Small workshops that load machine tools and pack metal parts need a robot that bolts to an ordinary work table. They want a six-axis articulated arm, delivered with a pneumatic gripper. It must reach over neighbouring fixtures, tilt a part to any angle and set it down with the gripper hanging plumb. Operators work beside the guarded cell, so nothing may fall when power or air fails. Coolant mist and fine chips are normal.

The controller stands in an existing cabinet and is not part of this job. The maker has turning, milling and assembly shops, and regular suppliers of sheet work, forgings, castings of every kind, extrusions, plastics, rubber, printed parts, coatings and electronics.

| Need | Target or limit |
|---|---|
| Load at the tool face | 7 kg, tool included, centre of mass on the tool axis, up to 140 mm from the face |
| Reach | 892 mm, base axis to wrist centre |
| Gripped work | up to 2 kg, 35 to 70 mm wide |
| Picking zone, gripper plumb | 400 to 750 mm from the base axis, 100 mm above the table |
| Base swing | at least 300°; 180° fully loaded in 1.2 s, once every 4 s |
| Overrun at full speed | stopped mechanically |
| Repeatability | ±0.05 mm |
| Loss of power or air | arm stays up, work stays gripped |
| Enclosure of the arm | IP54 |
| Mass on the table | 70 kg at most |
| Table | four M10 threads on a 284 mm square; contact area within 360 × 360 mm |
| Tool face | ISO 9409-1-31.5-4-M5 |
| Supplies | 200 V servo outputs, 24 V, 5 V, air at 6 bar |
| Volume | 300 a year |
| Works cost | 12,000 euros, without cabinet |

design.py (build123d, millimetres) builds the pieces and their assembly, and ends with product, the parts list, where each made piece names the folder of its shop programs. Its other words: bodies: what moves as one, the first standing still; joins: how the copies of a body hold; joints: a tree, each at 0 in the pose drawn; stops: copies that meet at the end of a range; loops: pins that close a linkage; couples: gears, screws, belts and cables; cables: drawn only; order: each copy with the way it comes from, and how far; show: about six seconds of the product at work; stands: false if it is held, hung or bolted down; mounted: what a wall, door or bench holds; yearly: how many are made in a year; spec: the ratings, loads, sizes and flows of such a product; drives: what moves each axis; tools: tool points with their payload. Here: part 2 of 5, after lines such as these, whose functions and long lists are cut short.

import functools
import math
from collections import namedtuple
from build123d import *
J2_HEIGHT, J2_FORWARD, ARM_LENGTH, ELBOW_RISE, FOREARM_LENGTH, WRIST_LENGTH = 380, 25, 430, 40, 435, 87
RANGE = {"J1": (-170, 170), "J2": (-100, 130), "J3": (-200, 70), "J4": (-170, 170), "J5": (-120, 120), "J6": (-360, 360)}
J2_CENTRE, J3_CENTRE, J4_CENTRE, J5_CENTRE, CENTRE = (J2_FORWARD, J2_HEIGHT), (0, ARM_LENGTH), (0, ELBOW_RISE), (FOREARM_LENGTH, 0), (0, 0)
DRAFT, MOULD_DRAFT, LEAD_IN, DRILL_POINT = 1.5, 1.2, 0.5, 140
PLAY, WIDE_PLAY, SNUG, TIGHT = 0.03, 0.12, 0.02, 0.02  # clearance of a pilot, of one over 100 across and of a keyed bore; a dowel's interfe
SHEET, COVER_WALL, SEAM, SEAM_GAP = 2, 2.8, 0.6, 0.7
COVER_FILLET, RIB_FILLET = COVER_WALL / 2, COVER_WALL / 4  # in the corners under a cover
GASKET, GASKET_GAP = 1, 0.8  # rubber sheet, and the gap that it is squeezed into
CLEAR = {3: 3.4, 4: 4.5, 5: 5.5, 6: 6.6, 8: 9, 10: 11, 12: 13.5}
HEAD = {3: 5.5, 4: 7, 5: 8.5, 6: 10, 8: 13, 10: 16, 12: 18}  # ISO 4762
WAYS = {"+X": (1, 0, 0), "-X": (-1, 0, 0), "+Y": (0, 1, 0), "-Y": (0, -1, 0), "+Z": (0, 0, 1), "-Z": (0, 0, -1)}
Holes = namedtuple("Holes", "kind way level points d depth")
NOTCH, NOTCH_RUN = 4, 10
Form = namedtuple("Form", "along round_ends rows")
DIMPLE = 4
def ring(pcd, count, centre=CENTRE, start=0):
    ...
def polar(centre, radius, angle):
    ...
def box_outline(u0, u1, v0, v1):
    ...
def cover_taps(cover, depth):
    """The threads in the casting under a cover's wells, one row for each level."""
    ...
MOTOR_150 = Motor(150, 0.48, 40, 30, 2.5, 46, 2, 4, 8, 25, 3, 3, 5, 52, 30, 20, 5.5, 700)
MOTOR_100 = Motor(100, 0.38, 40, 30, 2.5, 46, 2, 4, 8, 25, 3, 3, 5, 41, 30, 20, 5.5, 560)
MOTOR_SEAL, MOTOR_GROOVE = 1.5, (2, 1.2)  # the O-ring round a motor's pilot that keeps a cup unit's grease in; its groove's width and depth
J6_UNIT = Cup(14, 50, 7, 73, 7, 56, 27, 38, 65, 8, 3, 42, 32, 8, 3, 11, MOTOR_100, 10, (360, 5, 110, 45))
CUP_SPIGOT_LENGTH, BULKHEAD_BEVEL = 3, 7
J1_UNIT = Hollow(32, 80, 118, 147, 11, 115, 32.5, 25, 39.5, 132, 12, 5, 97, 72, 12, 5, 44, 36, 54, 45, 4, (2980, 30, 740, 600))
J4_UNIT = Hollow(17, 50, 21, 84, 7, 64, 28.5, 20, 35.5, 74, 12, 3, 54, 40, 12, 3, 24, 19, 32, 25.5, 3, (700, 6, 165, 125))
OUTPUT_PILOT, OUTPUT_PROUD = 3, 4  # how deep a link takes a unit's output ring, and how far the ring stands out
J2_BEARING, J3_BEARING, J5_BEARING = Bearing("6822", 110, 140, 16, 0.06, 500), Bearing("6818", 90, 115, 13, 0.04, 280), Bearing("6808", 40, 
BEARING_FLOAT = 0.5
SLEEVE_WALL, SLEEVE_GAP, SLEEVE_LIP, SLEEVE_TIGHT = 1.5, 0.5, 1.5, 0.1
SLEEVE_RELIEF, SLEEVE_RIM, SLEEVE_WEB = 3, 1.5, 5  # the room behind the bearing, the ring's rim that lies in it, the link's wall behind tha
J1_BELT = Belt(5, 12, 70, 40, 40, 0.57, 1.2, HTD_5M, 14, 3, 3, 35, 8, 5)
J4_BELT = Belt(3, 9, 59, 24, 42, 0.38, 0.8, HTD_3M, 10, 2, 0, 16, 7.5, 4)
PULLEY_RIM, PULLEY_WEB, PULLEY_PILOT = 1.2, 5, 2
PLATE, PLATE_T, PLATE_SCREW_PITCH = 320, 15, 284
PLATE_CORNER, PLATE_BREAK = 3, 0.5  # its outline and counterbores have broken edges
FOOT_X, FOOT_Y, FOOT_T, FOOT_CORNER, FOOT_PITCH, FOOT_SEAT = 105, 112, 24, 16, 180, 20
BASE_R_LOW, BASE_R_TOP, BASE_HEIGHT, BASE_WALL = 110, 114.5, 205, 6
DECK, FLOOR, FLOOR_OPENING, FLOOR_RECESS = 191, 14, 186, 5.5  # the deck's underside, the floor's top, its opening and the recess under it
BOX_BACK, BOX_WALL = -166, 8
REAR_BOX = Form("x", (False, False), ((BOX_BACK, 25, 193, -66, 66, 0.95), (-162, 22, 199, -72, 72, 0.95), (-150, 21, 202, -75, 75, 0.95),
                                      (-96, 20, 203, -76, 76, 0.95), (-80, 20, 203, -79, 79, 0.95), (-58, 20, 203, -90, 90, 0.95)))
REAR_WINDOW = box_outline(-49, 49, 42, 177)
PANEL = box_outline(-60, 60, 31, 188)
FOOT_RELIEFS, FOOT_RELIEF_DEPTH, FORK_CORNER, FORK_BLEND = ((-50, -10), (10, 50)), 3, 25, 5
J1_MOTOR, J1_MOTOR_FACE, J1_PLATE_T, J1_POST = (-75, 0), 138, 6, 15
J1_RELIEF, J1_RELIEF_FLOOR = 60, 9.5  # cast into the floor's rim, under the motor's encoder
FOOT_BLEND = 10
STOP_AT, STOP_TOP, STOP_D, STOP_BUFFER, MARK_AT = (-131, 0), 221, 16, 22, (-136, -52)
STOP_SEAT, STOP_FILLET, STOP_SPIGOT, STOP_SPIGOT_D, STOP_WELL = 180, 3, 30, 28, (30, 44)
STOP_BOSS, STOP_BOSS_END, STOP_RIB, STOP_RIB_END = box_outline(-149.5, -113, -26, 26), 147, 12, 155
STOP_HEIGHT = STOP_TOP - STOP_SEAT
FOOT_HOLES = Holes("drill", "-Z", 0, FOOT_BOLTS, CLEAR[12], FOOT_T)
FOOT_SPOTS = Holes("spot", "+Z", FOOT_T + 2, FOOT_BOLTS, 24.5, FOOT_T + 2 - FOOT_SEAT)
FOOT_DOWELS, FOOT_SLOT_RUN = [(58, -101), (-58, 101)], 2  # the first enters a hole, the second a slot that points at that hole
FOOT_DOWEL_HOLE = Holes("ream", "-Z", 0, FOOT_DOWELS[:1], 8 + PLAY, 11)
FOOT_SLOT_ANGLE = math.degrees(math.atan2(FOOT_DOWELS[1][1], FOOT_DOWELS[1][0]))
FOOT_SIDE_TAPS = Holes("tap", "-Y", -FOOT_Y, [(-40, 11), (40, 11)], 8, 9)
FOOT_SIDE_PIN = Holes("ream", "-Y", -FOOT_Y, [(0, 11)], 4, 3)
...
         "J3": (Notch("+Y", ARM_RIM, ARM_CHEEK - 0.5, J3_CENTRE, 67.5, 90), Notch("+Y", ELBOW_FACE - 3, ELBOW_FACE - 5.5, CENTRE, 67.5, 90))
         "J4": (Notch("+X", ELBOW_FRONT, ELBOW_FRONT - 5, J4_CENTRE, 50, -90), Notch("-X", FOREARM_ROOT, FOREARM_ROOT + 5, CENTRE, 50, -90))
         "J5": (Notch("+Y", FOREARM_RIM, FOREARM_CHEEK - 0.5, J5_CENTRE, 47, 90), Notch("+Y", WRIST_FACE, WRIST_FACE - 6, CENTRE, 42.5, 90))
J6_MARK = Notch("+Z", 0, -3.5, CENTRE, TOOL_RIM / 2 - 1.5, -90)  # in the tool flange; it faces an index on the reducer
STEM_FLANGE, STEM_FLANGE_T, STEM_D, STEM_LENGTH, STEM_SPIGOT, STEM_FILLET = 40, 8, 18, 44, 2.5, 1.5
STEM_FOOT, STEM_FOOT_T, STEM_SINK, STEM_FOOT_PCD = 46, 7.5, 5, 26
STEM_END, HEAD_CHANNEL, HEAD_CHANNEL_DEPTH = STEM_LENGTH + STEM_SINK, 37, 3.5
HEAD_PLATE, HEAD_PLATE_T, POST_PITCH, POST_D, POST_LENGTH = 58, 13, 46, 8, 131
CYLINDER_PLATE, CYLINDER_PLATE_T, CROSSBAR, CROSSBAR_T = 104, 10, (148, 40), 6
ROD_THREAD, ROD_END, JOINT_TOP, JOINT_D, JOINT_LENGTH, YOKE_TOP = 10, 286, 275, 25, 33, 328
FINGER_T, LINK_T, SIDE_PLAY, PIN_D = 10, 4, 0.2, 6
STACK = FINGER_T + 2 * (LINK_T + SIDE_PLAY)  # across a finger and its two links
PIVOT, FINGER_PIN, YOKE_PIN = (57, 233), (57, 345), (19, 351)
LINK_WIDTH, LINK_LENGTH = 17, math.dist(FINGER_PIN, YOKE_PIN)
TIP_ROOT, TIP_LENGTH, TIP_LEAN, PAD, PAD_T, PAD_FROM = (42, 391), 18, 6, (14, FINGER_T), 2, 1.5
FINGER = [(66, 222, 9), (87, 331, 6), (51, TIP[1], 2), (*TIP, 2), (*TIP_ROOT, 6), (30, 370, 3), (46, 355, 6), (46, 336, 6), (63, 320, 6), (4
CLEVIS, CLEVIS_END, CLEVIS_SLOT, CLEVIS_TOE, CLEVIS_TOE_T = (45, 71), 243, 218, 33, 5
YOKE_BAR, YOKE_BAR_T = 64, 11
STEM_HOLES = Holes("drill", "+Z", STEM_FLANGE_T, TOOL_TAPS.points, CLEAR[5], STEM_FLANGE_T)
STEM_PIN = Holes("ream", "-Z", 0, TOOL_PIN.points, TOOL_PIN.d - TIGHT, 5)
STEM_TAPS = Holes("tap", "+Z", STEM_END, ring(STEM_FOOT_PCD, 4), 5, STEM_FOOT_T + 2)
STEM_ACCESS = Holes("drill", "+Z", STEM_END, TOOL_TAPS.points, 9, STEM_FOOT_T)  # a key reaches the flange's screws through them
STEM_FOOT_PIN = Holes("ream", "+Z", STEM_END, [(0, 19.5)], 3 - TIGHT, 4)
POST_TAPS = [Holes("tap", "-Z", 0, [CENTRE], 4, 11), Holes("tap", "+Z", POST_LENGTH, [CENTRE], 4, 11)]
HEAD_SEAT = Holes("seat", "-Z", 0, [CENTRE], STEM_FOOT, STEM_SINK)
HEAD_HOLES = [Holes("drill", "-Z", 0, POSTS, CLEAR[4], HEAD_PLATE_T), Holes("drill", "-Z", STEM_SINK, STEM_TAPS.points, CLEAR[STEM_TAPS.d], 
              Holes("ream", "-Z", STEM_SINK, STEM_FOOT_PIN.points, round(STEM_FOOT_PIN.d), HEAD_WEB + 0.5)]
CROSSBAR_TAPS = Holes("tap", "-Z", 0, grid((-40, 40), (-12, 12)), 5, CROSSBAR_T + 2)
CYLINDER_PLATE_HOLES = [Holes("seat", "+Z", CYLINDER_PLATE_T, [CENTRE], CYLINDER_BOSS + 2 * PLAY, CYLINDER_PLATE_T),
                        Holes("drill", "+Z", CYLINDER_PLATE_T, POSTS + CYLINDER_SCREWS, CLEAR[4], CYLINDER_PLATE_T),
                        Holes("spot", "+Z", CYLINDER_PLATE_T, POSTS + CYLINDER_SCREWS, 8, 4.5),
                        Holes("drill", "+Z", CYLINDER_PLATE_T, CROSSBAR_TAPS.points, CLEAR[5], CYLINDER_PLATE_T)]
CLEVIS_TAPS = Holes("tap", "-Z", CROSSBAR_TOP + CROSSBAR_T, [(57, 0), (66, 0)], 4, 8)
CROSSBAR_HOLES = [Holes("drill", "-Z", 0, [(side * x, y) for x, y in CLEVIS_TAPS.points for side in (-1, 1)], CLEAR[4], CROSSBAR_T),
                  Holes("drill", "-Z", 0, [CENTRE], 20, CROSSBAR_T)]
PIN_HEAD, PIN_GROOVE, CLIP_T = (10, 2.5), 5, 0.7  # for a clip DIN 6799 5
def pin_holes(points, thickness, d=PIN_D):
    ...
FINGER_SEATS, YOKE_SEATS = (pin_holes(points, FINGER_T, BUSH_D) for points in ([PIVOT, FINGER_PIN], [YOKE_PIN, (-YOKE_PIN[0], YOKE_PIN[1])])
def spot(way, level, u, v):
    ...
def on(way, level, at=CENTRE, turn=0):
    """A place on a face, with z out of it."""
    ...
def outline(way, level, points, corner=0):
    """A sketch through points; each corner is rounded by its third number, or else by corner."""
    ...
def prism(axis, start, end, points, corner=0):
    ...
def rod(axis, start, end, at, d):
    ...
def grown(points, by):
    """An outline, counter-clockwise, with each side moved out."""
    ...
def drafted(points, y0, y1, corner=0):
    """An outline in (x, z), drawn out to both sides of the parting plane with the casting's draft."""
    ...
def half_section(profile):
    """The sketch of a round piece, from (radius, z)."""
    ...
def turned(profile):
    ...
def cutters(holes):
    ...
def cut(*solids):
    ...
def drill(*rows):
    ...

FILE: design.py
def quarter(half, high, full):
    """Control points of a quarter section, from the parting line to the middle of a side: an ellipse at full = 0, nearly square at 1."""
    ellipse = [(1, 0), (1, 0.331), (0.866, 0.631), (0.631, 0.866), (0.331, 1), (0, 1)]
    square = [(1, 0), (1, 0.8), (1, 1), (1, 1), (0.8, 1), (0, 1)]
    lean = min(math.tan(math.radians(DRAFT)) * abs(high), 0.1 * abs(half)) * min(1, 3 * full)
    blend = [(a + (c - a) * full, b + (d - b) * full) for (a, b), (c, d) in zip(ellipse, square)]
    return [(u * (half - math.copysign(lean, half) * v), v * high) for u, v in blend]


def section(along, s, u0, u1, y0, y1, full):
    """The control points of the four quarters of a link's section at s."""
    mid, half = (u0 + u1) / 2, (u1 - u0) / 2
    quarters = [quarter(half, y1, full), quarter(-half, y1, full)[::-1], quarter(-half, y0, full), quarter(half, y0, full)[::-1]]
    return [[Vector(mid + u, y, s) if along == "z" else Vector(s, y, mid + u) for u, y in q] for q in quarters]


def slopes(rows, level):
    """How fast each number changes at each row, on curves that never overshoot; level: the ends that run out straight."""
    rates = [[(v - u) / (b[0] - a[0]) for u, v in zip(a, b)] for a, b in zip(rows, rows[1:])]
    first, last = ([1, 0, 0, 0, 0, 0] if straight else r for r, straight in zip((rates[0], rates[-1]), level))
    return [first, *([2 * p * q / (p + q) if p * q > 0 else 0 for p, q in zip(a, b)] for a, b in zip(rates, rates[1:])), last]


@functools.cache
def skin(form, wall=0):
    """A link's outer body, lofted from section to section without a kink; with a wall, the room inside it. A round end is its last section, turned about y."""
    rows = [[r[0], *(r[i] + wall * math.hypot(1, m[i]) * (1 if i % 2 else -1) for i in range(1, 5)), r[5]] for r, m in zip(form.rows, slopes(form.rows, form.round_ends))]
    here, ahead = ([section(form.along, *(v + step * m for v, m in zip(r, rate))) for r, rate in zip(rows, slopes(rows, form.round_ends))] for step in (0, 0.01))
    faces = []
    for k in range(len(rows) - 1):
        lead = (rows[k + 1][0] - rows[k][0]) / 3 / 0.01
        faces += [Face.make_bezier_surface([[p, p + (dp - p) * lead, q - (dq - q) * lead, q] for p, dp, q, dq in zip(*spans)])
                  for spans in zip(here[k], ahead[k], here[k + 1], ahead[k + 1])]
    for quarters, way, is_round in zip((here[0], here[-1]), (-1, 1), form.round_ends):
        edges = [Edge.make_bezier(*q) for q in quarters]
        axis = Axis(edges[0] @ 1, (0, way if form.along == "x" else -way, 0))
        faces += [Face.revolve(e, 180, axis) for e in (edges[0], edges[3])] if is_round else [Face(Wire(edges))]
    return Solid(Shell(faces))


def beyond(way, level):
    """All that lies past a face."""
    return prism(way[1], level, level + sum(WAYS[way]) * 700, box_outline(-700, 700, -700, 700))


def zone(cover, rim, lean=0):
    """All that lies outside a cover's rim, given as (place along the link, distance from the middle); its ends lean in."""
    side, high = sum(WAYS[cover.way]), 150
    (s0, y0), (s1, y1), slope = rim[0], rim[-1], math.tan(math.radians(lean))
    profile = [*rim, (s1 - (high - y1) * slope, high), (s0 + (high - y0) * slope, high)]
    if cover.form.along == "z":
        return prism("X", -high, high, [(side * y, s) for s, y in profile])
    return prism("Z", -high, high, [(s, side * y) for s, y in profile])


def under_rim(cover, depth):
    """The line that lies so deep under a cover's rim, on its slope too."""
    shift, last = depth * math.tan(math.radians(RIM_SLOPE / 2)), len(cover.rim) - 1
    return [(s + shift * (0 < k < last), y - depth) for k, (s, y, _) in enumerate(cover.rim)]


def cover_cut(cover, stock=0):
    """What a cover takes out of its casting; a boss that stands above the rim stays."""
    rim, side = under_rim(cover, GASKET_GAP - stock), sum(WAYS[cover.way])
    rim[0], rim[-1] = (rim[0][0] - SEAM_GAP, rim[0][1]), (rim[-1][0] + SEAM_GAP, rim[-1][1])
    posts = [rod("Y", 0, side * (level + stock), (x, z), 11) for x, z, level, _ in cover.wells if level not in [y for _, y, _ in cover.rim]]
    return zone(cover, rim).cut(*posts) if posts else zone(cover, rim)


def cover_bosses(cover, inner):
    """The casting's bosses under a cover's screws, from its rim in to the given distance from the middle."""
    side = sum(WAYS[cover.way])
    return [rod("Y", side * min(inner, level - 4 * cover.screw), side * 130, (x, z), 3 * cover.screw + 2) for x, z, level, _ in cover.wells]


def stud_bosses(floor, *rows):
    """Bosses for clips and earth studs on a near cheek; they are faced with its rim."""
    return [rod("Y", floor + 2, -130, point, STUD_BOSS) for row in rows for point in row.points]


def well(way, level, at, d, opening):
    """A screw's well with the mould's draft; opening: the angle in which it runs out through the edge."""
    side, high = sum(WAYS[way]), 45
    place = on(way, level, at, -side * (opening or 0))
    shape = Face(Wire.make_circle(d / 2)) if opening is None else Pos(12, 0, 0) * Face(Wire(slot_edges(24, d)))
    return Solid.extrude_taper(shape, (0, 0, high), -MOULD_DRAFT).moved(place)


def corner_boss(way, level, at, d, angle):
    """The boss round a well in a cover's corner: it runs on into both walls, so that no slit is left beside it."""
    r, run, high = d / 2, 24, 45
    shape = outline("+Z", 0, [(-r, -r, r), (run, -r), (run, run), (-r, run)])
    return Solid.extrude_taper(shape, (0, 0, high), -MOULD_DRAFT).moved(on(way, level, at, -sum(WAYS[way]) * angle - 45))


def slot_edges(run, d):
    a, r = run / 2, d / 2
    return [Edge.make_line((-a, -r), (a, -r)), Edge.make_three_point_arc((a, -r), (a + r, 0), (a, r)),
            Edge.make_line((a, r), (-a, r)), Edge.make_three_point_arc((-a, r), (-a - r, 0), (-a, -r))]


def slots(way, level, points, d, depth, turn=0, run=BELT_SLIDE):
    return [Solid.extrude(Face(Wire(slot_edges(run, d))), (0, 0, -depth)).moved(on(way, level, p, turn)) for p in points]


def notches(*marks):
    return [Solid.extrude(Face(Wire(slot_edges(NOTCH_RUN, NOTCH))), (0, 0, abs(m.level - m.floor) + 3))
            .moved(Plane(spot(m.way, m.floor, *polar(m.centre, m.radius + (NOTCH + NOTCH_RUN) / 2, m.angle)), spot(m.way, 0, *polar(CENTRE, 1, m.angle)), WAYS[m.way]).location)
            for m in marks]


def cover_outside(cover):
    """A cover's body with its wells, before it is hollowed."""
    side = sum(WAYS[cover.way])
    wells = [well(cover.way, side * (level + COVER_WALL), (x, z), HEAD[cover.screw] + 1.2, opening) for x, z, level, opening in cover.wells]
    dimples = [well(cover.way, side * level, (x, z), DIMPLE, None) for x, z, level in cover.dimples]
    body = skin(cover.form) & zone(cover, [(s, y + cover.land) for s, y, _ in cover.rim], MOULD_DRAFT)
    if cover.land:
        body = body.fuse(Solid.extrude(body.faces().sort_by(Axis((0, 0, 0), WAYS[cover.way]))[0], Vector(WAYS[cover.way]) * -cover.land))
    return body.cut(*wells, *dimples)


def creases(hollow):
    """The sharp edges of a cover's hollow, but for those round its mouth."""
    mouth, normals = [edge for face in hollow.faces().filter_by(GeomType.PLANE) if abs(face.normal_at().Y) > 0.5 for edge in face.edges()], {}
    for face in hollow.faces():
        for edge in face.edges():
            normals.setdefault(edge, []).append(face.normal_at(edge @ 0.5))
    return [edge for edge, sides in normals.items() if edge not in mouth and sides[0].get_angle(sides[-1]) > 10]


def cover_inside(cover):
    """The hollow under a cover, round its bosses. Its corners are rounded; less so at a boss that a rib ties to the wall, where a lump would sink."""
    side, levels, corners = sum(WAYS[cover.way]), [y for _, y, _ in cover.rim], {(x, z): angle for x, z, angle in cover.corners}
    rim, bosses, ribbed = [(s, y - 1) for s, y, _ in cover.rim], [], []
    rim[0], rim[-1] = (rim[0][0] + COVER_WALL, rim[0][1]), (rim[-1][0] - COVER_WALL, rim[-1][1])
    for x, z, level, opening in cover.wells:
        foot, shape = side * (level - 3 * (level in levels)), corner_boss if (x, z) in corners else well
        boss = shape(cover.way, foot, (x, z), HEAD[cover.screw] + 5.4, corners.get((x, z), opening))
        if opening is None and level in levels:
            ribbed += [boss, well(cover.way, foot, (x, z), 1.6, 180 * (x < 0))]
        else:
            bosses.append(boss)
    hollow = skin(cover.form, COVER_WALL) & zone(cover, rim, MOULD_DRAFT)
    for solids, radius in ((bosses, COVER_FILLET), (ribbed, RIB_FILLET)):
        if solids:
            hollow = hollow.cut(*solids).solid()
            hollow = hollow.fillet(radius, creases(hollow))
    return hollow


def cover_holes(cover):
    side = sum(WAYS[cover.way])
    return [rod("Y", side * (level - 1), side * (level + COVER_WALL), (x, z), CLEAR[cover.screw]) for x, z, level, _ in cover.wells]


@functools.cache
def moulded(name):
    cover = COVERS[name]
    with BuildPart() as shell:
        add(cover_outside(cover))
        cut(cover_inside(cover))
        cut(*cover_holes(cover))
    return shell.part


def gasket_under(part, way, level):
    """A flat gasket with the outline of the face that lies on it."""
    face = max((f for f in part.faces().filter_by(GeomType.PLANE) if abs(f.center().dot(Vector(WAYS[way])) - level) < 0.01), key=lambda f: f.area)
    with BuildPart() as gasket:
        extrude(Pos(Vector(WAYS[way]) * (GASKET - GASKET_GAP) / 2) * face, GASKET, dir=-Vector(WAYS[way]))
    return gasket.part


def flat(way, level, thickness, points, corner, *cutouts):
    """A piece of sheet that lies on a face."""
    with BuildPart() as piece:
        extrude(outline(way, level, points, corner), thickness, dir=WAYS[way])
        if cutouts:
            cut(*cutouts)
    return piece.part


def passing(taps, high=12):
    """Clearance holes over a row of threads."""
    return cutters(Holes("drill", taps.way, taps.level + sum(WAYS[taps.way]) * high, taps.points, CLEAR[taps.d], high + 1))


def around(centre, size):
    return box_outline(centre[0] - size[0] / 2, centre[0] + size[0] / 2, centre[1] - size[1] / 2, centre[1] + size[1] / 2)


COVERS = {"shoulder near": SHOULDER_NEAR, "shoulder far": SHOULDER_FAR, "arm near": ARM_NEAR, "short": SHORT_COVER, "long": LONG_COVER}


# ================================================================ castings: a body, a room inside it, machined faces and holes
# All six are A356, heat treated to T6 before they are machined.
def base_body(stock=0):
    slope = (BASE_R_TOP - BASE_R_LOW) / BASE_HEIGHT
    column = turned([(0, -stock), (BASE_R_LOW - stock * slope, -stock), (BASE_R_TOP + stock * slope, BASE_HEIGHT + stock), (0, BASE_HEIGHT + stock)])
    lean = FOOT_Y * math.tan(math.radians(1.1))
    foot = drafted(box_outline(-FOOT_X - 2, FOOT_X + 2, -stock - 4, FOOT_T + 1), -FOOT_Y - 1, FOOT_Y + 1)
    plan = [(-FOOT_X + lean, -FOOT_Y), (FOOT_X - lean, -FOOT_Y), (FOOT_X, 0), (FOOT_X - lean, FOOT_Y), (-FOOT_X + lean, FOOT_Y), (-FOOT_X, 0)]
    plan = outline("+Z", -stock - 5 * bool(stock), plan)
    toe, wall = FOOT_T - 2.5, BASE_R_LOW + slope * (FOOT_T + FOOT_BLEND) - 0.1
    blend = turned(box_outline(0, wall + FOOT_BLEND, FOOT_SEAT - 2, toe + FOOT_BLEND)).cut(Solid.make_torus(wall + FOOT_BLEND, FOOT_BLEND, Plane.XY.offset(toe + FOOT_BLEND)))
    foot = foot.fuse(blend) & Solid.extrude(plan.fillet_2d(FOOT_CORNER, [v for v in plan.vertices() if abs(v.Y) > 1]), (0, 0, 50))
    return column.fuse(foot, skin(REAR_BOX))


def base_room():
    inner = [r - BASE_WALL for r in (BASE_R_LOW, BASE_R_TOP)]
    column = turned([(0, -1), (FLOOR_OPENING / 2, -1), (FLOOR_OPENING / 2, FLOOR), (inner[0], FLOOR, 2), (inner[1], DECK, 5), (0, DECK)])
    box = skin(REAR_BOX, BASE_WALL).cut(beyond("-X", BOX_BACK + BOX_WALL), beyond("+Z", DECK - 2))
    posts = [rod("Z", J1_POST_TAPS.level - 2, BASE_HEIGHT, p, J1_POST) for p in J1_POST_TAPS.points]
    pads = [rod("Y", -FOOT_Y - 5, -FLOOR_OPENING / 2 + 2, p, 17) for p in FOOT_SIDE_TAPS.points]
    (y, z), r = BASE_EARTH_TAP.points[0], STUD_BOSS / 2
    stud = prism("X", BASE_EARTH_SPOT.level, BASE_EARTH_TAP.level + 14, box_outline(y - r, y + r, FLOOR, z + r), r - 0.5)
    stop = [prism("Z", STOP_BOSS_END, BASE_HEIGHT, STOP_BOSS, 12), prism("Z", STOP_SEAT - BASE_WALL, BASE_HEIGHT, around(STOP_AT, [size + 2 * BASE_WALL for size in STOP_WELL]), 12),
            prism("Y", -BASE_R_LOW, BASE_R_LOW, box_outline(STOP_AT[0] - STOP_RIB / 2, STOP_AT[0] + STOP_RIB / 2, STOP_RIB_END, BASE_HEIGHT), 4)]
    room = column.fuse(box, prism("X", BOX_BACK - 1, BOX_BACK + BOX_WALL + 1, REAR_WINDOW, 8), rod("Z", J1_RELIEF_FLOOR, 2 * FLOOR, J1_MOTOR, J1_RELIEF))
    return room.cut(*posts, *pads, stud).cut(*stop).fuse(rod("Z", STOP_BOSS_END - 1, STOP_SEAT, STOP_AT, STOP_VENT))


STOP_WELL_OUTLINE = [(*corner, STOP_WELL[0] / 2 - 1) for corner in around(STOP_AT, STOP_WELL)]
J1_POST_SPOTS = Holes("spot", "-Z", J1_POST_TAPS.level - 3, J1_POST_TAPS.points, J1_POST + 3, 3)
BASE_HOLES = [BOTTOM_RECESS, FOOT_HOLES, FOOT_DOWEL_HOLE, BOTTOM_TAPS, J1_POST_SPOTS, J1_POST_TAPS, J1_SEAT, J1_TAPS, FOOT_SPOTS,
              STOP_BORE, MARK_HOLE, PANEL_TAPS, BASE_EARTH_SPOT, BASE_EARTH_TAP, FOOT_SIDE_TAPS, FOOT_SIDE_PIN]


def foot_slot():
    width, depth = FOOT_DOWEL_HOLE.d, FOOT_DOWEL_HOLE.depth
    return slots("+Z", depth, FOOT_DOWELS[1:], width, depth, FOOT_SLOT_ANGLE, FOOT_SLOT_RUN)[0]


def make_base():
    with BuildPart() as base:
        add(base_body())
        cut(base_room(), *(prism("Z", -1, FOOT_RELIEF_DEPTH, box_outline(*relief, -2 * FOOT_Y, 2 * FOOT_Y)) for relief in FOOT_RELIEFS))
        extrude(outline("+Z", STOP_SEAT, STOP_WELL_OUTLINE), STOP_HEIGHT, dir=WAYS["+Z"], mode=Mode.SUBTRACT)
        drill(*BASE_HOLES)
        cut(foot_slot(), *notches(MARKS["J1"][0]))
    return base.part


def fork_gap(points, y0, y1, wall=0):
    """The room between two cheeks, blended into them."""
    gap = drafted(grown(points, wall), y0, y1, FORK_CORNER + wall)
    return gap.fillet(FORK_BLEND + wall / 2, gap.edges().filter_by(lambda edge: abs(edge.center().Y) > 1 and abs((edge @ 0).Y - (edge @ 1).Y) < 0.01))


def shoulder_body():
    root, plan = LUG_FLANK[0][1] + 1, [*((x, -y) for x, y in LUG_FLANK), *LUG_FLANK[::-1]]
    return skin(SHOULDER).fuse(drafted(LUG, -root, root, 2) & prism("Z", SHOULDER_FOOT, J2_HEIGHT, plan))


def shoulder_room(stock=0):
    hat = rod("Z", SHOULDER_FOOT - 20, J1_BOSS_FACE - 2, CENTRE, 2 * J1_HAT_R).fuse(rod("Z", J1_OUTPUT, J1_BOSS_FACE + stock, CENTRE, J1_BOSS_D))
    room = skin(SHOULDER, SHOULDER_WALL).cut(beyond("-Z", SHOULDER_FOOT + 7), hat, fork_gap(SHOULDER_GAP, *SHOULDER_POCKETS, SHOULDER_WALL))
    room = room.fuse(prism("Y", SHOULDER_POCKETS[1] + 1, SHOULDER_FAR.rim[0][1] + 3, SHOULDER_HATCH, 4))
    x, z = SHOULDER_FAR.wells[-1][:2]
    rib = prism("Y", J1_HAT_R - 4, SHOULDER_R + 5, box_outline(x - 8, x + 8, SHOULDER_FOOT, z + 8), 4)
    lands = [prism("X", -SHOULDER_R, SHOULDER_R, box_outline(*across, SHOULDER_FOOT, SHOULDER_HATCH[0][1])) for across in SHOULDER_LANDS]
    backing = prism("X", J1_HAT_R - 4, SHOULDER_R, box_outline(-LUG_RIB / 2, LUG_RIB / 2, SHOULDER_FOOT, LUG[2][1]), 4)
    room = room.cut(*lands, backing).cut(*cover_bosses(SHOULDER_NEAR, -SHOULDER_POCKETS[0] - 2), *cover_bosses(SHOULDER_FAR, SHOULDER_POCKETS[1] - 2)[:-1], rib,
                                *stud_bosses(SHOULDER_POCKETS[0], SHOULDER_CLIP_TAP, SHOULDER_EARTH_TAP))
    return room.fuse(rod("Z", J1_BOSS_FACE + 10, SHOULDER_GAP[1][1] + 5, CENTRE, J1_ACCESS))


SHOULDER_HOLES = [J1_SKIRT, J1_PILOT, J1_TUBE_SEAT, J1_TUBE_TAPS, J1_OUT_HOLES, *J2_HUB_HOLES, *J2_TRUNNION_HOLES, SHOULDER_CLIP_TAP, SHOULDER_EARTH_TAP,
                  *cover_taps(SHOULDER_NEAR, 8), *cover_taps(SHOULDER_FAR, 8)]


def make_shoulder():
    with BuildPart() as shoulder:
        add(shoulder_body())
        cut(shoulder_room())
        cut(fork_gap(SHOULDER_GAP, *SHOULDER_CHEEKS), beyond("-Z", SHOULDER_FOOT))
        cut(cover_cut(SHOULDER_NEAR), cover_cut(SHOULDER_FAR))
        drill(*SHOULDER_HOLES)
        cut(*notches(MARKS["J1"][1], MARKS["J2"][0]))
    return shoulder.part


def collar(radius, y0, y1, stock=0):
    """The ring round a joint on both sides of a link, with the casting's draft."""
    slope = math.tan(math.radians(DRAFT))
    profile = [(0, y0 - stock), (radius - stock * slope, y0 - stock), (radius - y0 * slope, 0), (radius - (y0 + y1 + stock) * slope, y1 + stock), (0, y1 + stock)]
    return turned(profile).moved(on("+Y", 0))


def joint_walls(drive, bearing, radius):
    """The bulkhead that carries a unit and its motor, and the ring that carries the bearing and the sleeve opposite. Their inner edges are bevelled."""
    back, face = bearing[2].level + SLEEVE_WEB, drive[4].level
    walls = [[(0, face), (radius, face, BULKHEAD_BEVEL), (radius, 130), (0, 130)], [(0, -130), (radius, -130), (radius, back, BULKHEAD_BEVEL), (0, back)]]
    return [turned(wall).moved(on("+Y", 0)) for wall in walls]


def arm_scoop(wall=0):
    """The room that the forearm needs to roll at the end of J3's range."""
    (start, end), radius = ARM_SCOOP, ARM_SCOOP_R + wall
    folded = Pos(0, 0, ARM_LENGTH) * Rot(0, RANGE["J3"][1], 0) * on("+X", 0, J4_CENTRE, 90)
    return turned([(0, start - wall), (radius, start - wall, FOREARM_ROOT - start - 2 + wall / 2), (radius, end), (0, end)]).moved(folded)


def arm_body(stock=0):
    return skin(ARM).fuse(collar(ARM_COLLAR_R, *ARM_FACES, stock))

def arm_room():
    room = skin(ARM, ARM_WALL).cut(fork_gap(ARM_GAP, -ARM_POCKET, ARM_POCKET, ARM_WALL + 1), *joint_walls(J2_DRIVE_HOLES, J2_BEARING_HOLES, ARM_COLLAR_R + 2))
    lugs = [prism("Y", side * 24, side * 70, around((x, z - 5), (15, 24)), 5) for x, z, level, _ in ARM_NEAR.wells if level == ARM_NEAR.rim[0][1] for side in (-1, 1)]
    lands = [prism("Y", side * (ARM_LEDGE - 7), side * 70, box_outline(-90, 60, ARM_SEAM - 7, ARM_SEAM + 5)) for side in (-1, 1)]  # under the gaskets' ends
    x, z = ARM_NEAR.wells[6][:2]
    rib = prism("Y", -100, 100, box_outline(x - 7, x + 7, z - 7, ARM_GAP[1][1]), 6)
    bosses = [rod("Y", side * (ARM_POCKET - 2), side * 130, (x, z), 14) for x, z, level, _ in ARM_NEAR.wells if level == ARM_RIM for side in (-1, 1)]
    clip_pad = rod("Y", ARM_CLIP_SPOT.level - 12, 70, ARM_CLIP_SPOT.points[0], ARM_CLIP_SPOT.d + 2)
    room = room.cut(arm_scoop(ARM_WALL)).cut(*lands)
    return room.cut(*lugs, rib, *bosses, *stud_bosses(-ARM_POCKET, CHEEK_CLIP_TAP)).cut(clip_pad, rod("Y", ARM_CLIP_TAP.level - 15, 70, ARM_CLIP_TAP.points[0], 13))


ARM_HOLES = [*J2_DRIVE_HOLES, *J2_BEARING_HOLES, *J3_HUB_HOLES, *J3_TRUNNION_HOLES, *cover_taps(ARM_NEAR, 9), *cover_taps(ARM_FAR, 9),
             *ARM_POST_SPOTS.values(), ARM_CLIP_SPOT, ARM_CLIP_TAP, CHEEK_CLIP_TAP]


def make_upper_arm():
    with BuildPart() as arm:
        add(arm_body())
        cut(arm_room())
        cut(fork_gap(ARM_GAP, -ARM_CHEEK, ARM_CHEEK))
        cut(arm_scoop())
        cut(cover_cut(ARM_NEAR), cover_cut(ARM_FAR))
        drill(*ARM_HOLES)
        cut(*notches(MARKS["J2"][1], MARKS["J3"][0]))
    return arm.part


LID_PLACE = Pos(0, 0, LID_HEIGHT) * Rot(0, LID_SLOPE, 0)


def elbow_body(stock=0):
    return skin(ELBOW).fuse(collar(ELBOW_COLLAR_R, -ELBOW_FACE, ELBOW_FACE, stock))


def elbow_room():
    walls = [beyond("-X", ELBOW_BACK + ELBOW_END_WALL), beyond("+X", ELBOW_FRONT - ELBOW_END_WALL), beyond("+Z", -LID_SEAT_T).moved(LID_PLACE)]
    room = skin(ELBOW, ELBOW_WALL).cut(*walls).cut(*joint_walls(J3_DRIVE_HOLES, J3_BEARING_HOLES, ELBOW_COLLAR_R - 2.5))
    windows = [prism("Z", -LID_SEAT_T - 2, 15, LID_WINDOW, 5).moved(LID_PLACE), prism("X", ELBOW_BACK - 5, ELBOW_BACK + ELBOW_END_WALL + 3, CAP_WINDOW, 12)]
    ledge = prism("Z", J4_LEDGE - J4_LEDGE_T, J4_LEDGE + 2, box_outline(J4_LEDGE_FROM, ELBOW_FRONT, J4_LEG_SIDE - 2, J4_BRACKET_SIDES[1] + 4))
    return room.fuse(*windows).cut(ledge)


J4_LEDGE_FACE = box_outline(J4_LEDGE_FROM - 8, J4_MOTOR_FACE + J4_BRACKET_REACH + 1, J4_LEG_SIDE - BELT_SLIDE / 2 - 1, J4_BRACKET_SIDES[1] + 10)
ELBOW_HOLES = [*J3_DRIVE_HOLES, *J3_BEARING_HOLES, J4_SEAT, J4_TAPS, CAP_TAPS, J4_LEDGE_TAPS]


def make_elbow():
    with BuildPart() as elbow:
        add(elbow_body())
        cut(elbow_room())
        cut(beyond("-X", ELBOW_BACK), beyond("+X", ELBOW_FRONT), beyond("+Z", 0).moved(LID_PLACE), prism("Z", J4_LEDGE, J4_LEDGE + 3, J4_LEDGE_FACE, 3))
        drill(*ELBOW_HOLES)
        cut(*(c.moved(LID_PLACE) for c in cutters(LID_TAPS)), *notches(MARKS["J3"][1], MARKS["J4"][0]))
    return elbow.part


def forearm_room(stock=0, wall=FOREARM_WALL):
    web = beyond("-X", J4_BOSS_FACE - 1).fuse(rod("X", J4_OUTPUT, J4_BOSS_FACE + stock, CENTRE, J4_BOSS_D))
    room = skin(FOREARM, wall).cut(web, fork_gap(FOREARM_GAP, -FOREARM_POCKET, FOREARM_POCKET, FOREARM_WALL + 1))
    deck = prism("Y", J5_MOTOR_FACE - J5_DECK_T, J5_MOTOR_FACE + 2, box_outline(J5_MOTOR[0] - 40, FOREARM_GAP[0][0], -70, 70)).cut(prism("Y", 0, 60, around(J5_MOTOR, J5_WINDOW), 4))
    bars = [prism("Y", side * 44, side * 80, around((FOREARM_SEAM, 0), (9, 140))) for side in (-1, 1)]
    valve_pad = prism("Y", VALVE_FACE - 2, VALVE_FACE + 13, around((VALVE_AT[0], VALVE_AT[1] - 13), (31, 32)), 4)
    top_pad = prism("Z", 43, 70, box_outline(218, 299, -34, 18), 8)
    room = room.cut(deck, *bars, valve_pad, top_pad, *stud_bosses(-FOREARM_POCKET, CAPSULE_TAPS))
    room = room.cut(*(boss for cover in FOREARM_COVERS for boss in cover_bosses(cover, FOREARM_CHEEK + 1)))
    return room.fuse(rod("X", FOREARM_GAP[0][0] - 12, FOREARM_GAP[0][0] + 5, CENTRE, J4_ACCESS))


J5_DECK_FACE = around(J5_MOTOR, (J5_PLATE[0] + BELT_SLIDE + 1, J5_PLATE[1] + 2))
FOREARM_HOLES = [J4_SKIRT, J4_PILOT, J4_TUBE_SEAT, J4_TUBE_TAPS, J4_OUT_HOLES, *J5_UNIT_HOLES, *J5_TRUNNION_HOLES, J5_DECK_TAPS, VALVE_TAPS, CAPSULE_TAPS,
                 *(taps for cover in FOREARM_COVERS for taps in cover_taps(cover, 6)), OUTLET_SPOTS, OUTLET_TAPS, FOREARM_CLIP_SPOT, FOREARM_CLIP_TAP]
VALVE_SEAT = box_outline(VALVE_AT[0] - 23, VALVE_AT[0] + 23, VALVE_AT[1] - 12.5, VALVE_AT[1] + 12)


def make_forearm():
    with BuildPart() as forearm:
        add(skin(FOREARM))
        cut(forearm_room())
        cut(fork_gap(FOREARM_GAP, -FOREARM_CHEEK, FOREARM_CHEEK), beyond("-X", FOREARM_ROOT))
        cut(beyond("-Y", GASKET_GAP - FOREARM_RIM), beyond("+Y", FOREARM_RIM - GASKET_GAP))
        cut(prism("Y", J5_MOTOR_FACE, J5_MOTOR_FACE + 3, J5_DECK_FACE, 5), prism("Y", VALVE_FACE - 3, VALVE_FACE, VALVE_SEAT, 5))
        drill(*FOREARM_HOLES)
        cut(*notches(MARKS["J4"][1], MARKS["J5"][0]))
    return forearm.part


def wrist_room():
    far = rod("Y", J5_OUT_SPOT.level, 60, CENTRE, J5_SKIRT.d + 8)
    near = rod("Y", -60, J5_BEARING_HOLES[1].level + 3, CENTRE, J5_BEARING.od + 9)
    return skin(WRIST, WRIST_WALL).cut(far, near, beyond("+X", WRIST_FRONT - 12)).fuse(prism("X", 20, WRIST_FRONT - 6, around(CENTRE, (42, 42)), 6))


WRIST_HOLES = [J5_SKIRT, J5_PILOT, J5_DATUM, J5_OUT_HOLES, J5_OUT_SPOT, *J5_BEARING_HOLES, J6_BORE, J6_TAPS]


def make_wrist():
    with BuildPart() as wrist:
        add(skin(WRIST))
        cut(wrist_room())
        cut(beyond("+X", WRIST_FRONT))
        drill(*WRIST_HOLES)
        cut(*notches(MARKS["J5"][1]))
    return wrist.part


# ================================================================ covers and gaskets
def make_shoulder_near_cover():
    return moulded("shoulder near")


def make_shoulder_far_cover():
    return moulded("shoulder far")


def make_arm_near_cover():
    return moulded("arm near")


def make_arm_far_cover():
    with BuildPart() as cover:
        add(mirror(moulded("arm near"), Plane.XZ, mode=Mode.PRIVATE))
    return cover.part


def make_short_cover():
    return moulded("short")


def make_long_cover():
    return moulded("long")


def cap_outside():
    (rim, low), (width, length, height) = CAP.rows[-1][:2], CAP_GATE_PAD
    pad = prism("X", rim - length, rim, box_outline(-width / 2, width / 2, low - height, low + 1.5))
    return skin(CAP).fuse(pad).cut(*(well("-X", ELBOW_BACK - GASKET_GAP - COVER_WALL, p, HEAD[3] + 1.2, 180 * (p[0] < 0)) for p in CAP_TAPS.points))


def cap_inside():
    bosses = [well("-X", ELBOW_BACK + 3, p, HEAD[3] + 5.4, 180 * (p[0] < 0)) for p in CAP_TAPS.points]
    hollow = Form("x", (False, False), tuple((x + 2.6, z0 + 2.6, z1 - 5, y0 + 3, y1 - 3, full) for x, z0, z1, y0, y1, full in CAP.rows))
    return skin(hollow).cut(*bosses)


@functools.cache
def make_elbow_cap():
    with BuildPart() as cap:
        add(cap_outside())
        cut(cap_inside())
        cut(*passing(CAP_TAPS, GASKET_GAP + COVER_WALL))
    return cap.part


def make_shoulder_near_gasket():
    return gasket_under(moulded("shoulder near"), "-Y", SHOULDER_NEAR.rim[0][1])


def make_shoulder_far_gasket():
    return gasket_under(moulded("shoulder far"), "+Y", SHOULDER_FAR.rim[0][1])


def arm_rim_faces():
    """The faces with which the arm's cover lies on its gasket: a list each for the ledge, the slope and the cheek."""
    faces = moulded("arm near").faces().filter_by(GeomType.PLANE)
    planes = [Plane((0, -y0, s0), z_dir=(0, s1 - s0, y1 - y0)) for (s0, y0), (s1, y1) in zip(ARM_COVER_RIM, ARM_COVER_RIM[1:])]
    return [[f for f in faces if f.area > 80 and all(abs(plane.to_local_coords(v.center()).Z) < 0.01 for v in f.vertices())] for plane in planes]


def arm_gasket_stay():
    return Pos(0, -ARM_LEDGE, ARM_KNEE) * Rot(RIM_SLOPE, 0, 0) * outline("+Y", 0, ARM_GASKET_STAY[::-1])


@functools.cache
def make_arm_gasket():
    """One closed loop, cut flat, that lies over the cheek, down the slope and across the ledge."""
    top, bottom = ([(-y, s) for s, y in under_rim(ARM_NEAR, (GASKET_GAP + side * GASKET) / 2)] for side in (-1, 1))
    with BuildPart() as gasket:
        for face in sum(arm_rim_faces(), []):
            extrude(Pos(0, -GASKET, 0) * face, 3 * GASKET, dir=WAYS["+Y"])
        extrude(arm_gasket_stay(), GASKET, both=True)
        add(prism("X", -100, 100, top + bottom[::-1]), mode=Mode.INTERSECT)
    return gasket.part


def make_arm_far_gasket():
    with BuildPart() as gasket:
        add(mirror(make_arm_gasket(), Plane.XZ, mode=Mode.PRIVATE))
    return gasket.part


def make_short_gasket():
    return gasket_under(moulded("short"), "-Y", FOREARM_RIM)


def make_long_gasket():
    return gasket_under(moulded("long"), "-Y", FOREARM_RIM)


def make_cap_gasket():
    return gasket_under(make_elbow_cap(), "-X", GASKET_GAP - ELBOW_BACK)


def make_lid_gasket():
    return flat("+Z", (GASKET_GAP - GASKET) / 2, GASKET, LID, 10, prism("Z", -1, 2, LID_WINDOW, 5), *passing(LID_TAPS))


def make_elbow_lid():
    return flat("+Z", GASKET_GAP, SHEET, LID, 10, *passing(LID_TAPS))


# ================================================================ plates and panels
def make_mounting_plate():
    with BuildPart() as plate:
        extrude(outline("+Z", -PLATE_T, around(CENTRE, (PLATE, PLATE)), PLATE_CORNER), PLATE_T, dir=WAYS["+Z"])
        drill(PLATE_SPOTS)
        chamfer([edge for face in plate.faces().sort_by(SortBy.AREA)[-2:] for edge in face.edges()], PLATE_BREAK)
        drill(PLATE_TAPS, PLATE_DOWELS, PLATE_HOLES)
    return plate.part


def make_bottom_cover():
    with BuildPart() as cover:
        with BuildSketch(Plane.XY.offset(FLOOR_RECESS - GASKET_GAP - SHEET)):
            Circle(BOTTOM_RECESS.d / 2 - 0.5)
        extrude(amount=SHEET)
        cut(*passing(BOTTOM_TAPS))
    return cover.part


def make_bottom_gasket():
    with BuildPart() as gasket:
        with BuildSketch(Plane.XY.offset(FLOOR_RECESS - (GASKET + GASKET_GAP) / 2)):
            Circle(BOTTOM_RECESS.d / 2 - 0.5)
            Circle(FLOOR_OPENING / 2, mode=Mode.SUBTRACT)
        extrude(amount=GASKET)
        cut(*passing(BOTTOM_TAPS))
    return gasket.part


def make_rear_panel():
    holes = [(SOCKET_SCREWS, CLEAR[4]), (BOARD_SCREWS, STANDOFF_D), (BATTERY_TAPS.points, CLEAR[3]), ([BATTERY_LEAD_AT], BATTERY_LEAD_HOLE), (EARTH_BAR_TAPS.points, CLEAR[4]),
             ([AIR_INLET_AT, BREATHER_AT], AIR_INLET_THREAD + 0.5), ([BASE_CLIP_AT], CLEAR[CLIP_SCREW]), ([GLAND_AT], GLAND_THREAD + 0.5), ([DATA_AT], DATA_THREAD + 0.5)]
    return flat("-X", PANEL_FACE + SHEET, SHEET, PANEL, 8, prism("X", PANEL_FACE, BOX_BACK, around(SOCKET_AT, SOCKET_CUTOUT), 1), *passing(PANEL_TAPS),
                *(rod("X", PANEL_FACE, BOX_BACK, point, d) for points, d in holes for point in points))


def make_panel_gasket():
    return flat("-X", BOX_BACK + (GASKET - GASKET_GAP) / 2, GASKET, PANEL, 8, prism("X", PANEL_FACE, BOX_BACK + 1, REAR_WINDOW, 8), *passing(PANEL_TAPS))


def make_j1_motor_plate():
    return flat("+Z", J1_MOTOR_FACE, J1_PLATE_T, J1_PLATE, 4, *cutters(J1_PLATE_SEAT), *cutters(J1_PLATE_TAPS),
                *slots("+Z", J1_POST_TAPS.level, J1_POST_TAPS.points, CLEAR[J1_POST_TAPS.d], J1_PLATE_T))


def make_j5_motor_plate():
    return flat("+Y", J5_MOTOR_FACE, J5_PLATE_T, around(J5_MOTOR, J5_PLATE), 5, *cutters(J5_PLATE_SEAT), *cutters(J5_PLATE_TAPS),
                *slots("+Y", J5_MOTOR_FACE + J5_PLATE_T, J5_DECK_TAPS.points, CLEAR[J5_DECK_TAPS.d], J5_PLATE_T))


def bracket_profile():
    """The J4 motor's bracket from the side: an upright web, a thick root and a leg that lies on the ledge."""
    face, low, high, top = J4_MOTOR_FACE, J4_MOTOR[1] - MOTOR_150.frame / 2, J4_MOTOR[1] + MOTOR_150.frame / 2, J4_LEDGE + J4_BRACKET_LEG
    web, root, tip = face + J4_BRACKET_WEB, face + J4_BRACKET_ROOT, face + J4_BRACKET_REACH
    return [(face, low), (web, low), (web, J4_LEDGE - 2), (root, J4_LEDGE - 2), (root, J4_LEDGE), (tip, J4_LEDGE), (tip, top), (root, top), (root, high), (face, high)]


def make_j4_motor_bracket():
    near, far = J4_BRACKET_SIDES
    with BuildPart() as bracket:
        extrude(outline("+Y", near, bracket_profile()), far - near, dir=WAYS["+Y"])
        beside_leg = box_outline(J4_MOTOR_FACE + J4_BRACKET_WEB, ELBOW_FRONT, near - 20, J4_LEG_SIDE)
        extrude(outline("+Z", J4_MOTOR[1], beside_leg, J4_LEG_FILLET), MOTOR_150.frame, dir=WAYS["+Z"], mode=Mode.SUBTRACT)
        drill(*J4_BRACKET_HOLES)
        cut(*slots("+Z", J4_LEDGE + J4_BRACKET_LEG, J4_LEDGE_TAPS.points, CLEAR[J4_LEDGE_TAPS.d], J4_BRACKET_LEG, 90))
    return bracket.part


def make_encoder_board():
    return flat("+Z", 0, BOARD_T, around(CENTRE, BOARD_SIZE), 0, *(rod("Z", 0, BOARD_T, (y - BOARD_AT[0], z - BOARD_AT[1]), 3.2) for y, z in BOARD_SCREWS))


# ================================================================ turned pieces of the joints
def round_piece(profile, *holes):
    with BuildPart() as piece:
        revolve(half_section(profile), Axis.Z)
        if holes:
            drill(*holes)
    return piece.part


def hub_profile(hub):
    """z = 0 lies on the reducer's output, the flange on the cheek."""
    seat, pilot, socket = hub.seat - hub.output, (hub.pilot - PLAY) / 2, (hub.unit.out + PLAY) / 2
    top = seat + hub.flange
    return [(HUB_BORE / 2, 0), (socket, 0), (socket, -OUTPUT_PILOT, LEAD_IN), (pilot, -OUTPUT_PILOT, LEAD_IN), (pilot, seat), (hub.od / 2, seat),
            (hub.od / 2, top, LEAD_IN), (hub.recess / 2, top, LEAD_IN), (hub.recess / 2, hub.web), (HUB_BORE / 2, hub.web, LEAD_IN)]


def hub_holes(hub):
    return [Holes("drill", "+Z", hub.seat - hub.output + hub.flange, ring(hub.pcd, hub.screws), CLEAR[hub.screw], hub.flange),
            Holes("drill", "+Z", hub.web, output_taps(hub.unit).points, CLEAR[hub.unit.out_screw], hub.web)]


def trunnion_profile(trunnion):
    """z = 0 lies on the cheek; the journal points to -z."""
    shoulder, journal = trunnion.shoulder - trunnion.seat + BEARING_FLOAT, (trunnion.bearing.bore - PLAY) / 2
    pilot = (trunnion.pilot - (WIDE_PLAY if trunnion.pilot > 100 else PLAY)) / 2
    end = shoulder - trunnion.bearing.width - 2 * BEARING_FLOAT
    return [(trunnion.bore / 2, end, 1), (journal, end, LEAD_IN), (journal, shoulder), (pilot, shoulder, LEAD_IN), (pilot, 0), (trunnion.od / 2, 0),
            (trunnion.od / 2, trunnion.flange, LEAD_IN), (trunnion.bore / 2, trunnion.flange, 1)]


def trunnion_holes(trunnion):
    return Holes("drill", "+Z", trunnion.flange, ring(trunnion.pcd, trunnion.screws), CLEAR[trunnion.screw], trunnion.flange)


def sleeve_ring_profile(trunnion, holes):
    """z = 0 lies on the floor behind the bearing; the socket for the sleeve opens toward the trunnion."""
    spigot, rim, bore = (holes[2].d + SLEEVE_TIGHT) / 2, holes[1].d / 2 - 1, trunnion.bore / 2 - SLEEVE_GAP - SLEEVE_WALL
    socket, floor = bore + SLEEVE_WALL - SLEEVE_TIGHT / 2, SLEEVE_RIM - SLEEVE_WEB
    return [(bore, -SLEEVE_WEB, 0.8), (spigot, -SLEEVE_WEB, LEAD_IN), (spigot, 0), (rim, 0), (rim, SLEEVE_RIM), (socket, SLEEVE_RIM), (socket, floor), (bore, floor)]


def sleeve_profile(trunnion, holes):
    """It stands in its ring and points out through the trunnion."""
    outer, foot, lip = trunnion.bore / 2 - SLEEVE_GAP, SLEEVE_RIM - SLEEVE_WEB, holes[2].level + trunnion.seat + trunnion.flange + SLEEVE_LIP
    return [(outer - SLEEVE_WALL, foot), (outer, foot, LEAD_IN), (outer, lip), (outer - SLEEVE_WALL, lip, 0.8)]


def tube_profile(tube, web):
    """z = 0 lies on the link's web, which centres the tube."""
    end, pilot, top = TUBE_FLANGE_T - tube.length, (tube.od - WIDE_PLAY) / 2, TUBE_FLANGE_T + tube.neck
    mouth = [(tube.od / 2, TUBE_FLANGE_T), (tube.od / 2, top), (tube.bore / 2, top, LEAD_IN)] if tube.neck else [(tube.bore / 2, top, 1)]
    return [(tube.bore / 2, end), (tube.od / 2 - 0.25, end, 0.3), (tube.od / 2 - 0.25, -web - 1), (pilot, -web), (pilot, 0), (tube.flange / 2, 0),
            (tube.flange / 2, TUBE_FLANGE_T), *mouth]


def tube_holes(tube):
    return Holes("drill", "+Z", TUBE_FLANGE_T, ring(tube.pcd, TUBE_SCREWS), CLEAR[tube.screw], TUBE_FLANGE_T)


def pitch_radius(belt, teeth):
    return teeth * belt.pitch / (2 * math.pi)


def gap_centres(belt, teeth):
    """Of the tooth gap on +x: the centre of its bottom, that of the tip's radius on +y, and the direction from the gap square into that flank."""
    gap, outside = belt.gap, pitch_radius(belt, teeth) - belt.line
    bottom, along, into = Vector(outside - gap.depth + gap.radius, 0), *(Vector(polar(CENTRE, 1, gap.flare + turn)) for turn in (0, 90))
    start = bottom + into * (gap.radius + gap.tip)
    run = math.sqrt((outside + 0.01 - gap.tip) ** 2 - start.dot(into) ** 2) - start.dot(along)
    return bottom, start + along * run, into


def grooves(belt, teeth, level):
    """The sketch of a pulley's tooth gaps."""
    gap, (bottom, tip, into) = belt.gap, gap_centres(belt, teeth)
    foot, top, crest, out = bottom + into * gap.radius, tip - into * gap.tip, tip + tip.normalized() * gap.tip, tip + tip.normalized() * 1.5
    with BuildSketch(mode=Mode.PRIVATE) as one:
        with BuildLine():
            RadiusArc(bottom - Vector(gap.radius, 0), foot, gap.radius)
            Line(foot, top)
            RadiusArc(top, crest, -gap.tip)
            Polyline(crest, out, (out.X, 0))
            mirror(about=Plane.XZ)
        make_face()
    with BuildSketch(Plane.XY.offset(level), mode=Mode.PRIVATE) as gaps:
        with PolarLocations(0, teeth):
            add(one.sketch)
    return gaps.sketch


def pulley_profile(belt, unit):
    """z = 0 lies on the reducer's input shaft; the screws' heads sink into the free end."""
    tip, socket, bore, end = pitch_radius(belt, belt.large) - belt.line, (unit.hub + PLAY) / 2, unit.bore / 2 + 0.5, belt.face + (PULLEY_RIM if belt.lip else -0.1)
    rim = [(tip, belt.face), (tip + belt.lip, belt.face)] if belt.lip else []
    return [(bore, 0), (socket, 0), (socket, -PULLEY_PILOT, 0.3), (socket + 1.2, -PULLEY_PILOT), (socket + 1.2, 0), (tip, 0), *rim,
            (tip + belt.lip, end), (unit.hub / 2, end, LEAD_IN), (unit.hub / 2, PULLEY_WEB), (bore, PULLEY_WEB)]


def pulley_holes(unit):
    return Holes("drill", "+Z", PULLEY_WEB, input_taps(unit).points, CLEAR[unit.hub_screw], PULLEY_WEB)


def reducer_pulley(belt, unit):
    with BuildPart() as pulley:
        revolve(half_section(pulley_profile(belt, unit)), Axis.Z)
        extrude(grooves(belt, belt.large, 0), belt.face, mode=Mode.SUBTRACT)
        drill(pulley_holes(unit))
    return pulley.part

ADAPTER_PROFILE = [((MOTOR_100.pilot + PLAY) / 2, MOTOR_GROOVE[1]), *((MOTOR_100.pilot / 2 + MOTOR_GROOVE[0], z) for z in (MOTOR_GROOVE[1], 0)),
                   ((WRIST_BORE - PLAY) / 2, 0, LEAD_IN), ((WRIST_BORE - PLAY) / 2, ADAPTER_SPIGOT), (J6_UNIT.od / 2, ADAPTER_SPIGOT),
                   (J6_UNIT.od / 2, J6_UNIT.motor_face, 0.3), ((J6_UNIT.spigot + PLAY) / 2, J6_UNIT.motor_face, LEAD_IN),
                   ((J6_UNIT.spigot + PLAY) / 2, J6_UNIT.motor_face - CUP_SPIGOT_LENGTH - 0.5), ((MOTOR_100.pilot + PLAY) / 2, J6_UNIT.motor_face - CUP_SPIGOT_LENGTH - 0.5)]
TOOL_PROFILE = [(0, -TOOL_FLANGE_T - 2), ((J6_UNIT.centre - PLAY) / 2, -TOOL_FLANGE_T - 2, LEAD_IN), ((J6_UNIT.centre - PLAY) / 2, -TOOL_FLANGE_T),
                (TOOL_RIM / 2, -TOOL_FLANGE_T, LEAD_IN), (TOOL_RIM / 2, 0, LEAD_IN), (0, 0)]
TOOL_SEAT = Holes("seat", "+Z", 0, [CENTRE], TOOL_RECESS, TOOL_RECESS_DEPTH)


def make_j2_hub():
    return round_piece(hub_profile(J2_HUB), *hub_holes(J2_HUB))


def make_j3_hub():
    return round_piece(hub_profile(J3_HUB), *hub_holes(J3_HUB))


def make_j2_trunnion():
    return round_piece(trunnion_profile(J2_TRUNNION), trunnion_holes(J2_TRUNNION))


def make_j3_trunnion():
    return round_piece(trunnion_profile(J3_TRUNNION), trunnion_holes(J3_TRUNNION))


def make_j5_trunnion():
    return round_piece(trunnion_profile(J5_TRUNNION), trunnion_holes(J5_TRUNNION))


def make_j2_sleeve_ring():
    return round_piece(sleeve_ring_profile(J2_TRUNNION, J2_BEARING_HOLES))


def make_j3_sleeve_ring():
    return round_piece(sleeve_ring_profile(J3_TRUNNION, J3_BEARING_HOLES))


def make_j2_cable_sleeve():
    return round_piece(sleeve_profile(J2_TRUNNION, J2_BEARING_HOLES))


def make_j3_cable_sleeve():
    return round_piece(sleeve_profile(J3_TRUNNION, J3_BEARING_HOLES))


def make_j1_cable_tube():
    return round_piece(tube_profile(J1_TUBE, J1_WEB), tube_holes(J1_TUBE))


def make_j4_cable_tube():
    with BuildPart() as tube:
        revolve(half_section(tube_profile(J4_TUBE, J4_WEB)), Axis.Z)
        drill(tube_holes(J4_TUBE))
        with BuildSketch(Plane.XY.offset(TUBE_FLANGE_T + 1)):
            Rectangle(2 * J4_TUBE.od, TUBE_SLIT)
        extrude(amount=J4_TUBE.neck, mode=Mode.SUBTRACT)
    return tube.part


def make_j1_reducer_pulley():
    return reducer_pulley(J1_BELT, J1_UNIT)


def make_wrist_reducer_pulley():
    return reducer_pulley(J4_BELT, J4_UNIT)


def make_j6_adapter():
    return round_piece(ADAPTER_PROFILE, ADAPTER_HOLES, ADAPTER_TAPS)


def make_tool_flange():
    with BuildPart() as flange:
        revolve(half_section(TOOL_PROFILE), Axis.Z)
        drill(TOOL_SEAT, TOOL_TAPS, TOOL_PIN, FLANGE_PIN, TOOL_HOLES, TOOL_SPOTS)
        cut(*notches(J6_MARK))
    return flange.part


def make_stop_pin():
    with BuildPart() as pin:
        revolve(half_section(STOP_PROFILE), Axis.Z)
        fillet(pin.edges().filter_by(GeomType.CIRCLE).filter_by_position(Axis.Z, 0, 0).sort_by(SortBy.RADIUS)[0], STOP_FILLET)
    return pin.part


# ================================================================ gripper
STEM_PROFILE = [(0, -STEM_SPIGOT), ((TOOL_RECESS - PLAY) / 2, -STEM_SPIGOT, LEAD_IN), ((TOOL_RECESS - PLAY) / 2, 0), (STEM_FLANGE / 2, 0, LEAD_IN),
                (STEM_FLANGE / 2, STEM_FLANGE_T), (STEM_D / 2, STEM_FLANGE_T), (STEM_D / 2, STEM_END - STEM_FOOT_T),
                ((STEM_FOOT - PLAY) / 2, STEM_END - STEM_FOOT_T), ((STEM_FOOT - PLAY) / 2, STEM_END, LEAD_IN), (0, STEM_END)]
POST_PROFILE = [(0, 0), (POST_D / 2, 0, LEAD_IN), (POST_D / 2, POST_LENGTH, LEAD_IN), (0, POST_LENGTH)]
PIN_GRIP, PIN_SEAT = STACK + 0.1, LINK_T - 0.5  # from the head to the clip; the length that is pressed into the first ear
PIN_PROFILE = [(0, PIN_HEAD[1]), (0, -PIN_GRIP - 3), ((PIN_D - PLAY) / 2, -PIN_GRIP - 3, LEAD_IN), ((PIN_D - PLAY) / 2, -PIN_GRIP - CLIP_T - 0.05),
               (PIN_GROOVE / 2, -PIN_GRIP - CLIP_T - 0.05), (PIN_GROOVE / 2, -PIN_GRIP), ((PIN_D - PLAY) / 2, -PIN_GRIP), ((PIN_D - PLAY) / 2, -PIN_SEAT - LEAD_IN),
               (PIN_D / 2 + TIGHT, -PIN_SEAT), (PIN_D / 2 + TIGHT, 0), (PIN_HEAD[0] / 2, 0), (PIN_HEAD[0] / 2, PIN_HEAD[1], LEAD_IN)]
CLEVIS_OUTLINE = [(CLEVIS_TOE, CLEVIS_TAPS.level), (CLEVIS[1], CLEVIS_TAPS.level), (CLEVIS[1], CLEVIS_END, 4), (CLEVIS[0], CLEVIS_END, 4),
                  (CLEVIS[0], CLEVIS_TAPS.level + CLEVIS_TOE_T, 6), (CLEVIS_TOE, CLEVIS_TAPS.level + CLEVIS_TOE_T)]
YOKE_EAR = [(YOKE_PIN[0] + LINK_WIDTH / 2, YOKE_TOP + YOKE_BAR_T, 3), (YOKE_PIN[0] + LINK_WIDTH / 2, YOKE_PIN[1] + LINK_WIDTH / 2, 8),
            (YOKE_PIN[0] - LINK_WIDTH / 2, YOKE_PIN[1] + LINK_WIDTH / 2, 8), (YOKE_PIN[0] - LINK_WIDTH / 2, YOKE_TOP + YOKE_BAR_T, 3)]
YOKE_HALF = [(YOKE_BAR / 2, YOKE_TOP, 1), (YOKE_BAR / 2, YOKE_TOP + YOKE_BAR_T, 1), *YOKE_EAR]
YOKE_OUTLINE = YOKE_HALF + [(-x, z, r) for x, z, r in YOKE_HALF[::-1]]
YOKE_SHOULDER = YOKE_TOP + YOKE_BAR_T
STUD_END = YOKE_SHOULDER - 0.5


def make_gripper_stem():
    with BuildPart() as stem:
        revolve(half_section(STEM_PROFILE), Axis.Z)
        fillet(stem.edges().filter_by(GeomType.CIRCLE).filter_by(lambda edge: abs(edge.radius - STEM_D / 2) < 0.01), STEM_FILLET)
        drill(STEM_HOLES, STEM_PIN, STEM_TAPS, STEM_ACCESS, STEM_FOOT_PIN)
    return stem.part


def make_head_plate():
    channel = prism("Z", HEAD_PLATE_T - HEAD_CHANNEL_DEPTH, HEAD_PLATE_T, around(CENTRE, (HEAD_CHANNEL, 2 * HEAD_PLATE)))
    return flat("+Z", 0, HEAD_PLATE_T, around(CENTRE, (HEAD_PLATE, HEAD_PLATE)), 2, channel, *(cutter for holes in (HEAD_SEAT, *HEAD_HOLES) for cutter in cutters(holes)))


def make_post():
    return round_piece(POST_PROFILE, *POST_TAPS)


def make_cylinder_plate():
    return flat("+Z", 0, CYLINDER_PLATE_T, around(CENTRE, (CYLINDER_PLATE, HEAD_PLATE)), 2, *(cutter for holes in CYLINDER_PLATE_HOLES for cutter in cutters(holes)))


def make_crossbar():
    return flat("+Z", 0, CROSSBAR_T, around(CENTRE, CROSSBAR), 2, *(cutter for holes in (CROSSBAR_TAPS, *CROSSBAR_HOLES) for cutter in cutters(holes)))


def make_clevis():
    gap = FINGER_T / 2 + SIDE_PLAY
    return flat("+Y", -STACK / 2, STACK, CLEVIS_OUTLINE, 0, prism("Y", -gap, gap, box_outline(CLEVIS[0] - 1, CLEVIS[1] + 1, CLEVIS_SLOT, CLEVIS_END + 1)),
                *cutters(pin_holes([PIVOT], STACK)), *cutters(CLEVIS_TAPS))


def make_finger():
    return flat("+Y", -FINGER_T / 2, FINGER_T, FINGER, 0, *cutters(FINGER_SEATS))


def make_finger_pad():
    return flat("+Z", 0, PAD_T, around(CENTRE, PAD), 1)


LINK_HOLES = Holes("ream", "+Z", LINK_T, [CENTRE, (LINK_LENGTH, 0)], PIN_D, LINK_T + 1)


def make_link():
    with BuildPart() as link:
        with BuildSketch():
            with Locations((LINK_LENGTH / 2, 0)):
                SlotCenterToCenter(LINK_LENGTH, LINK_WIDTH)
        extrude(amount=LINK_T)
        drill(LINK_HOLES)
    return link.part
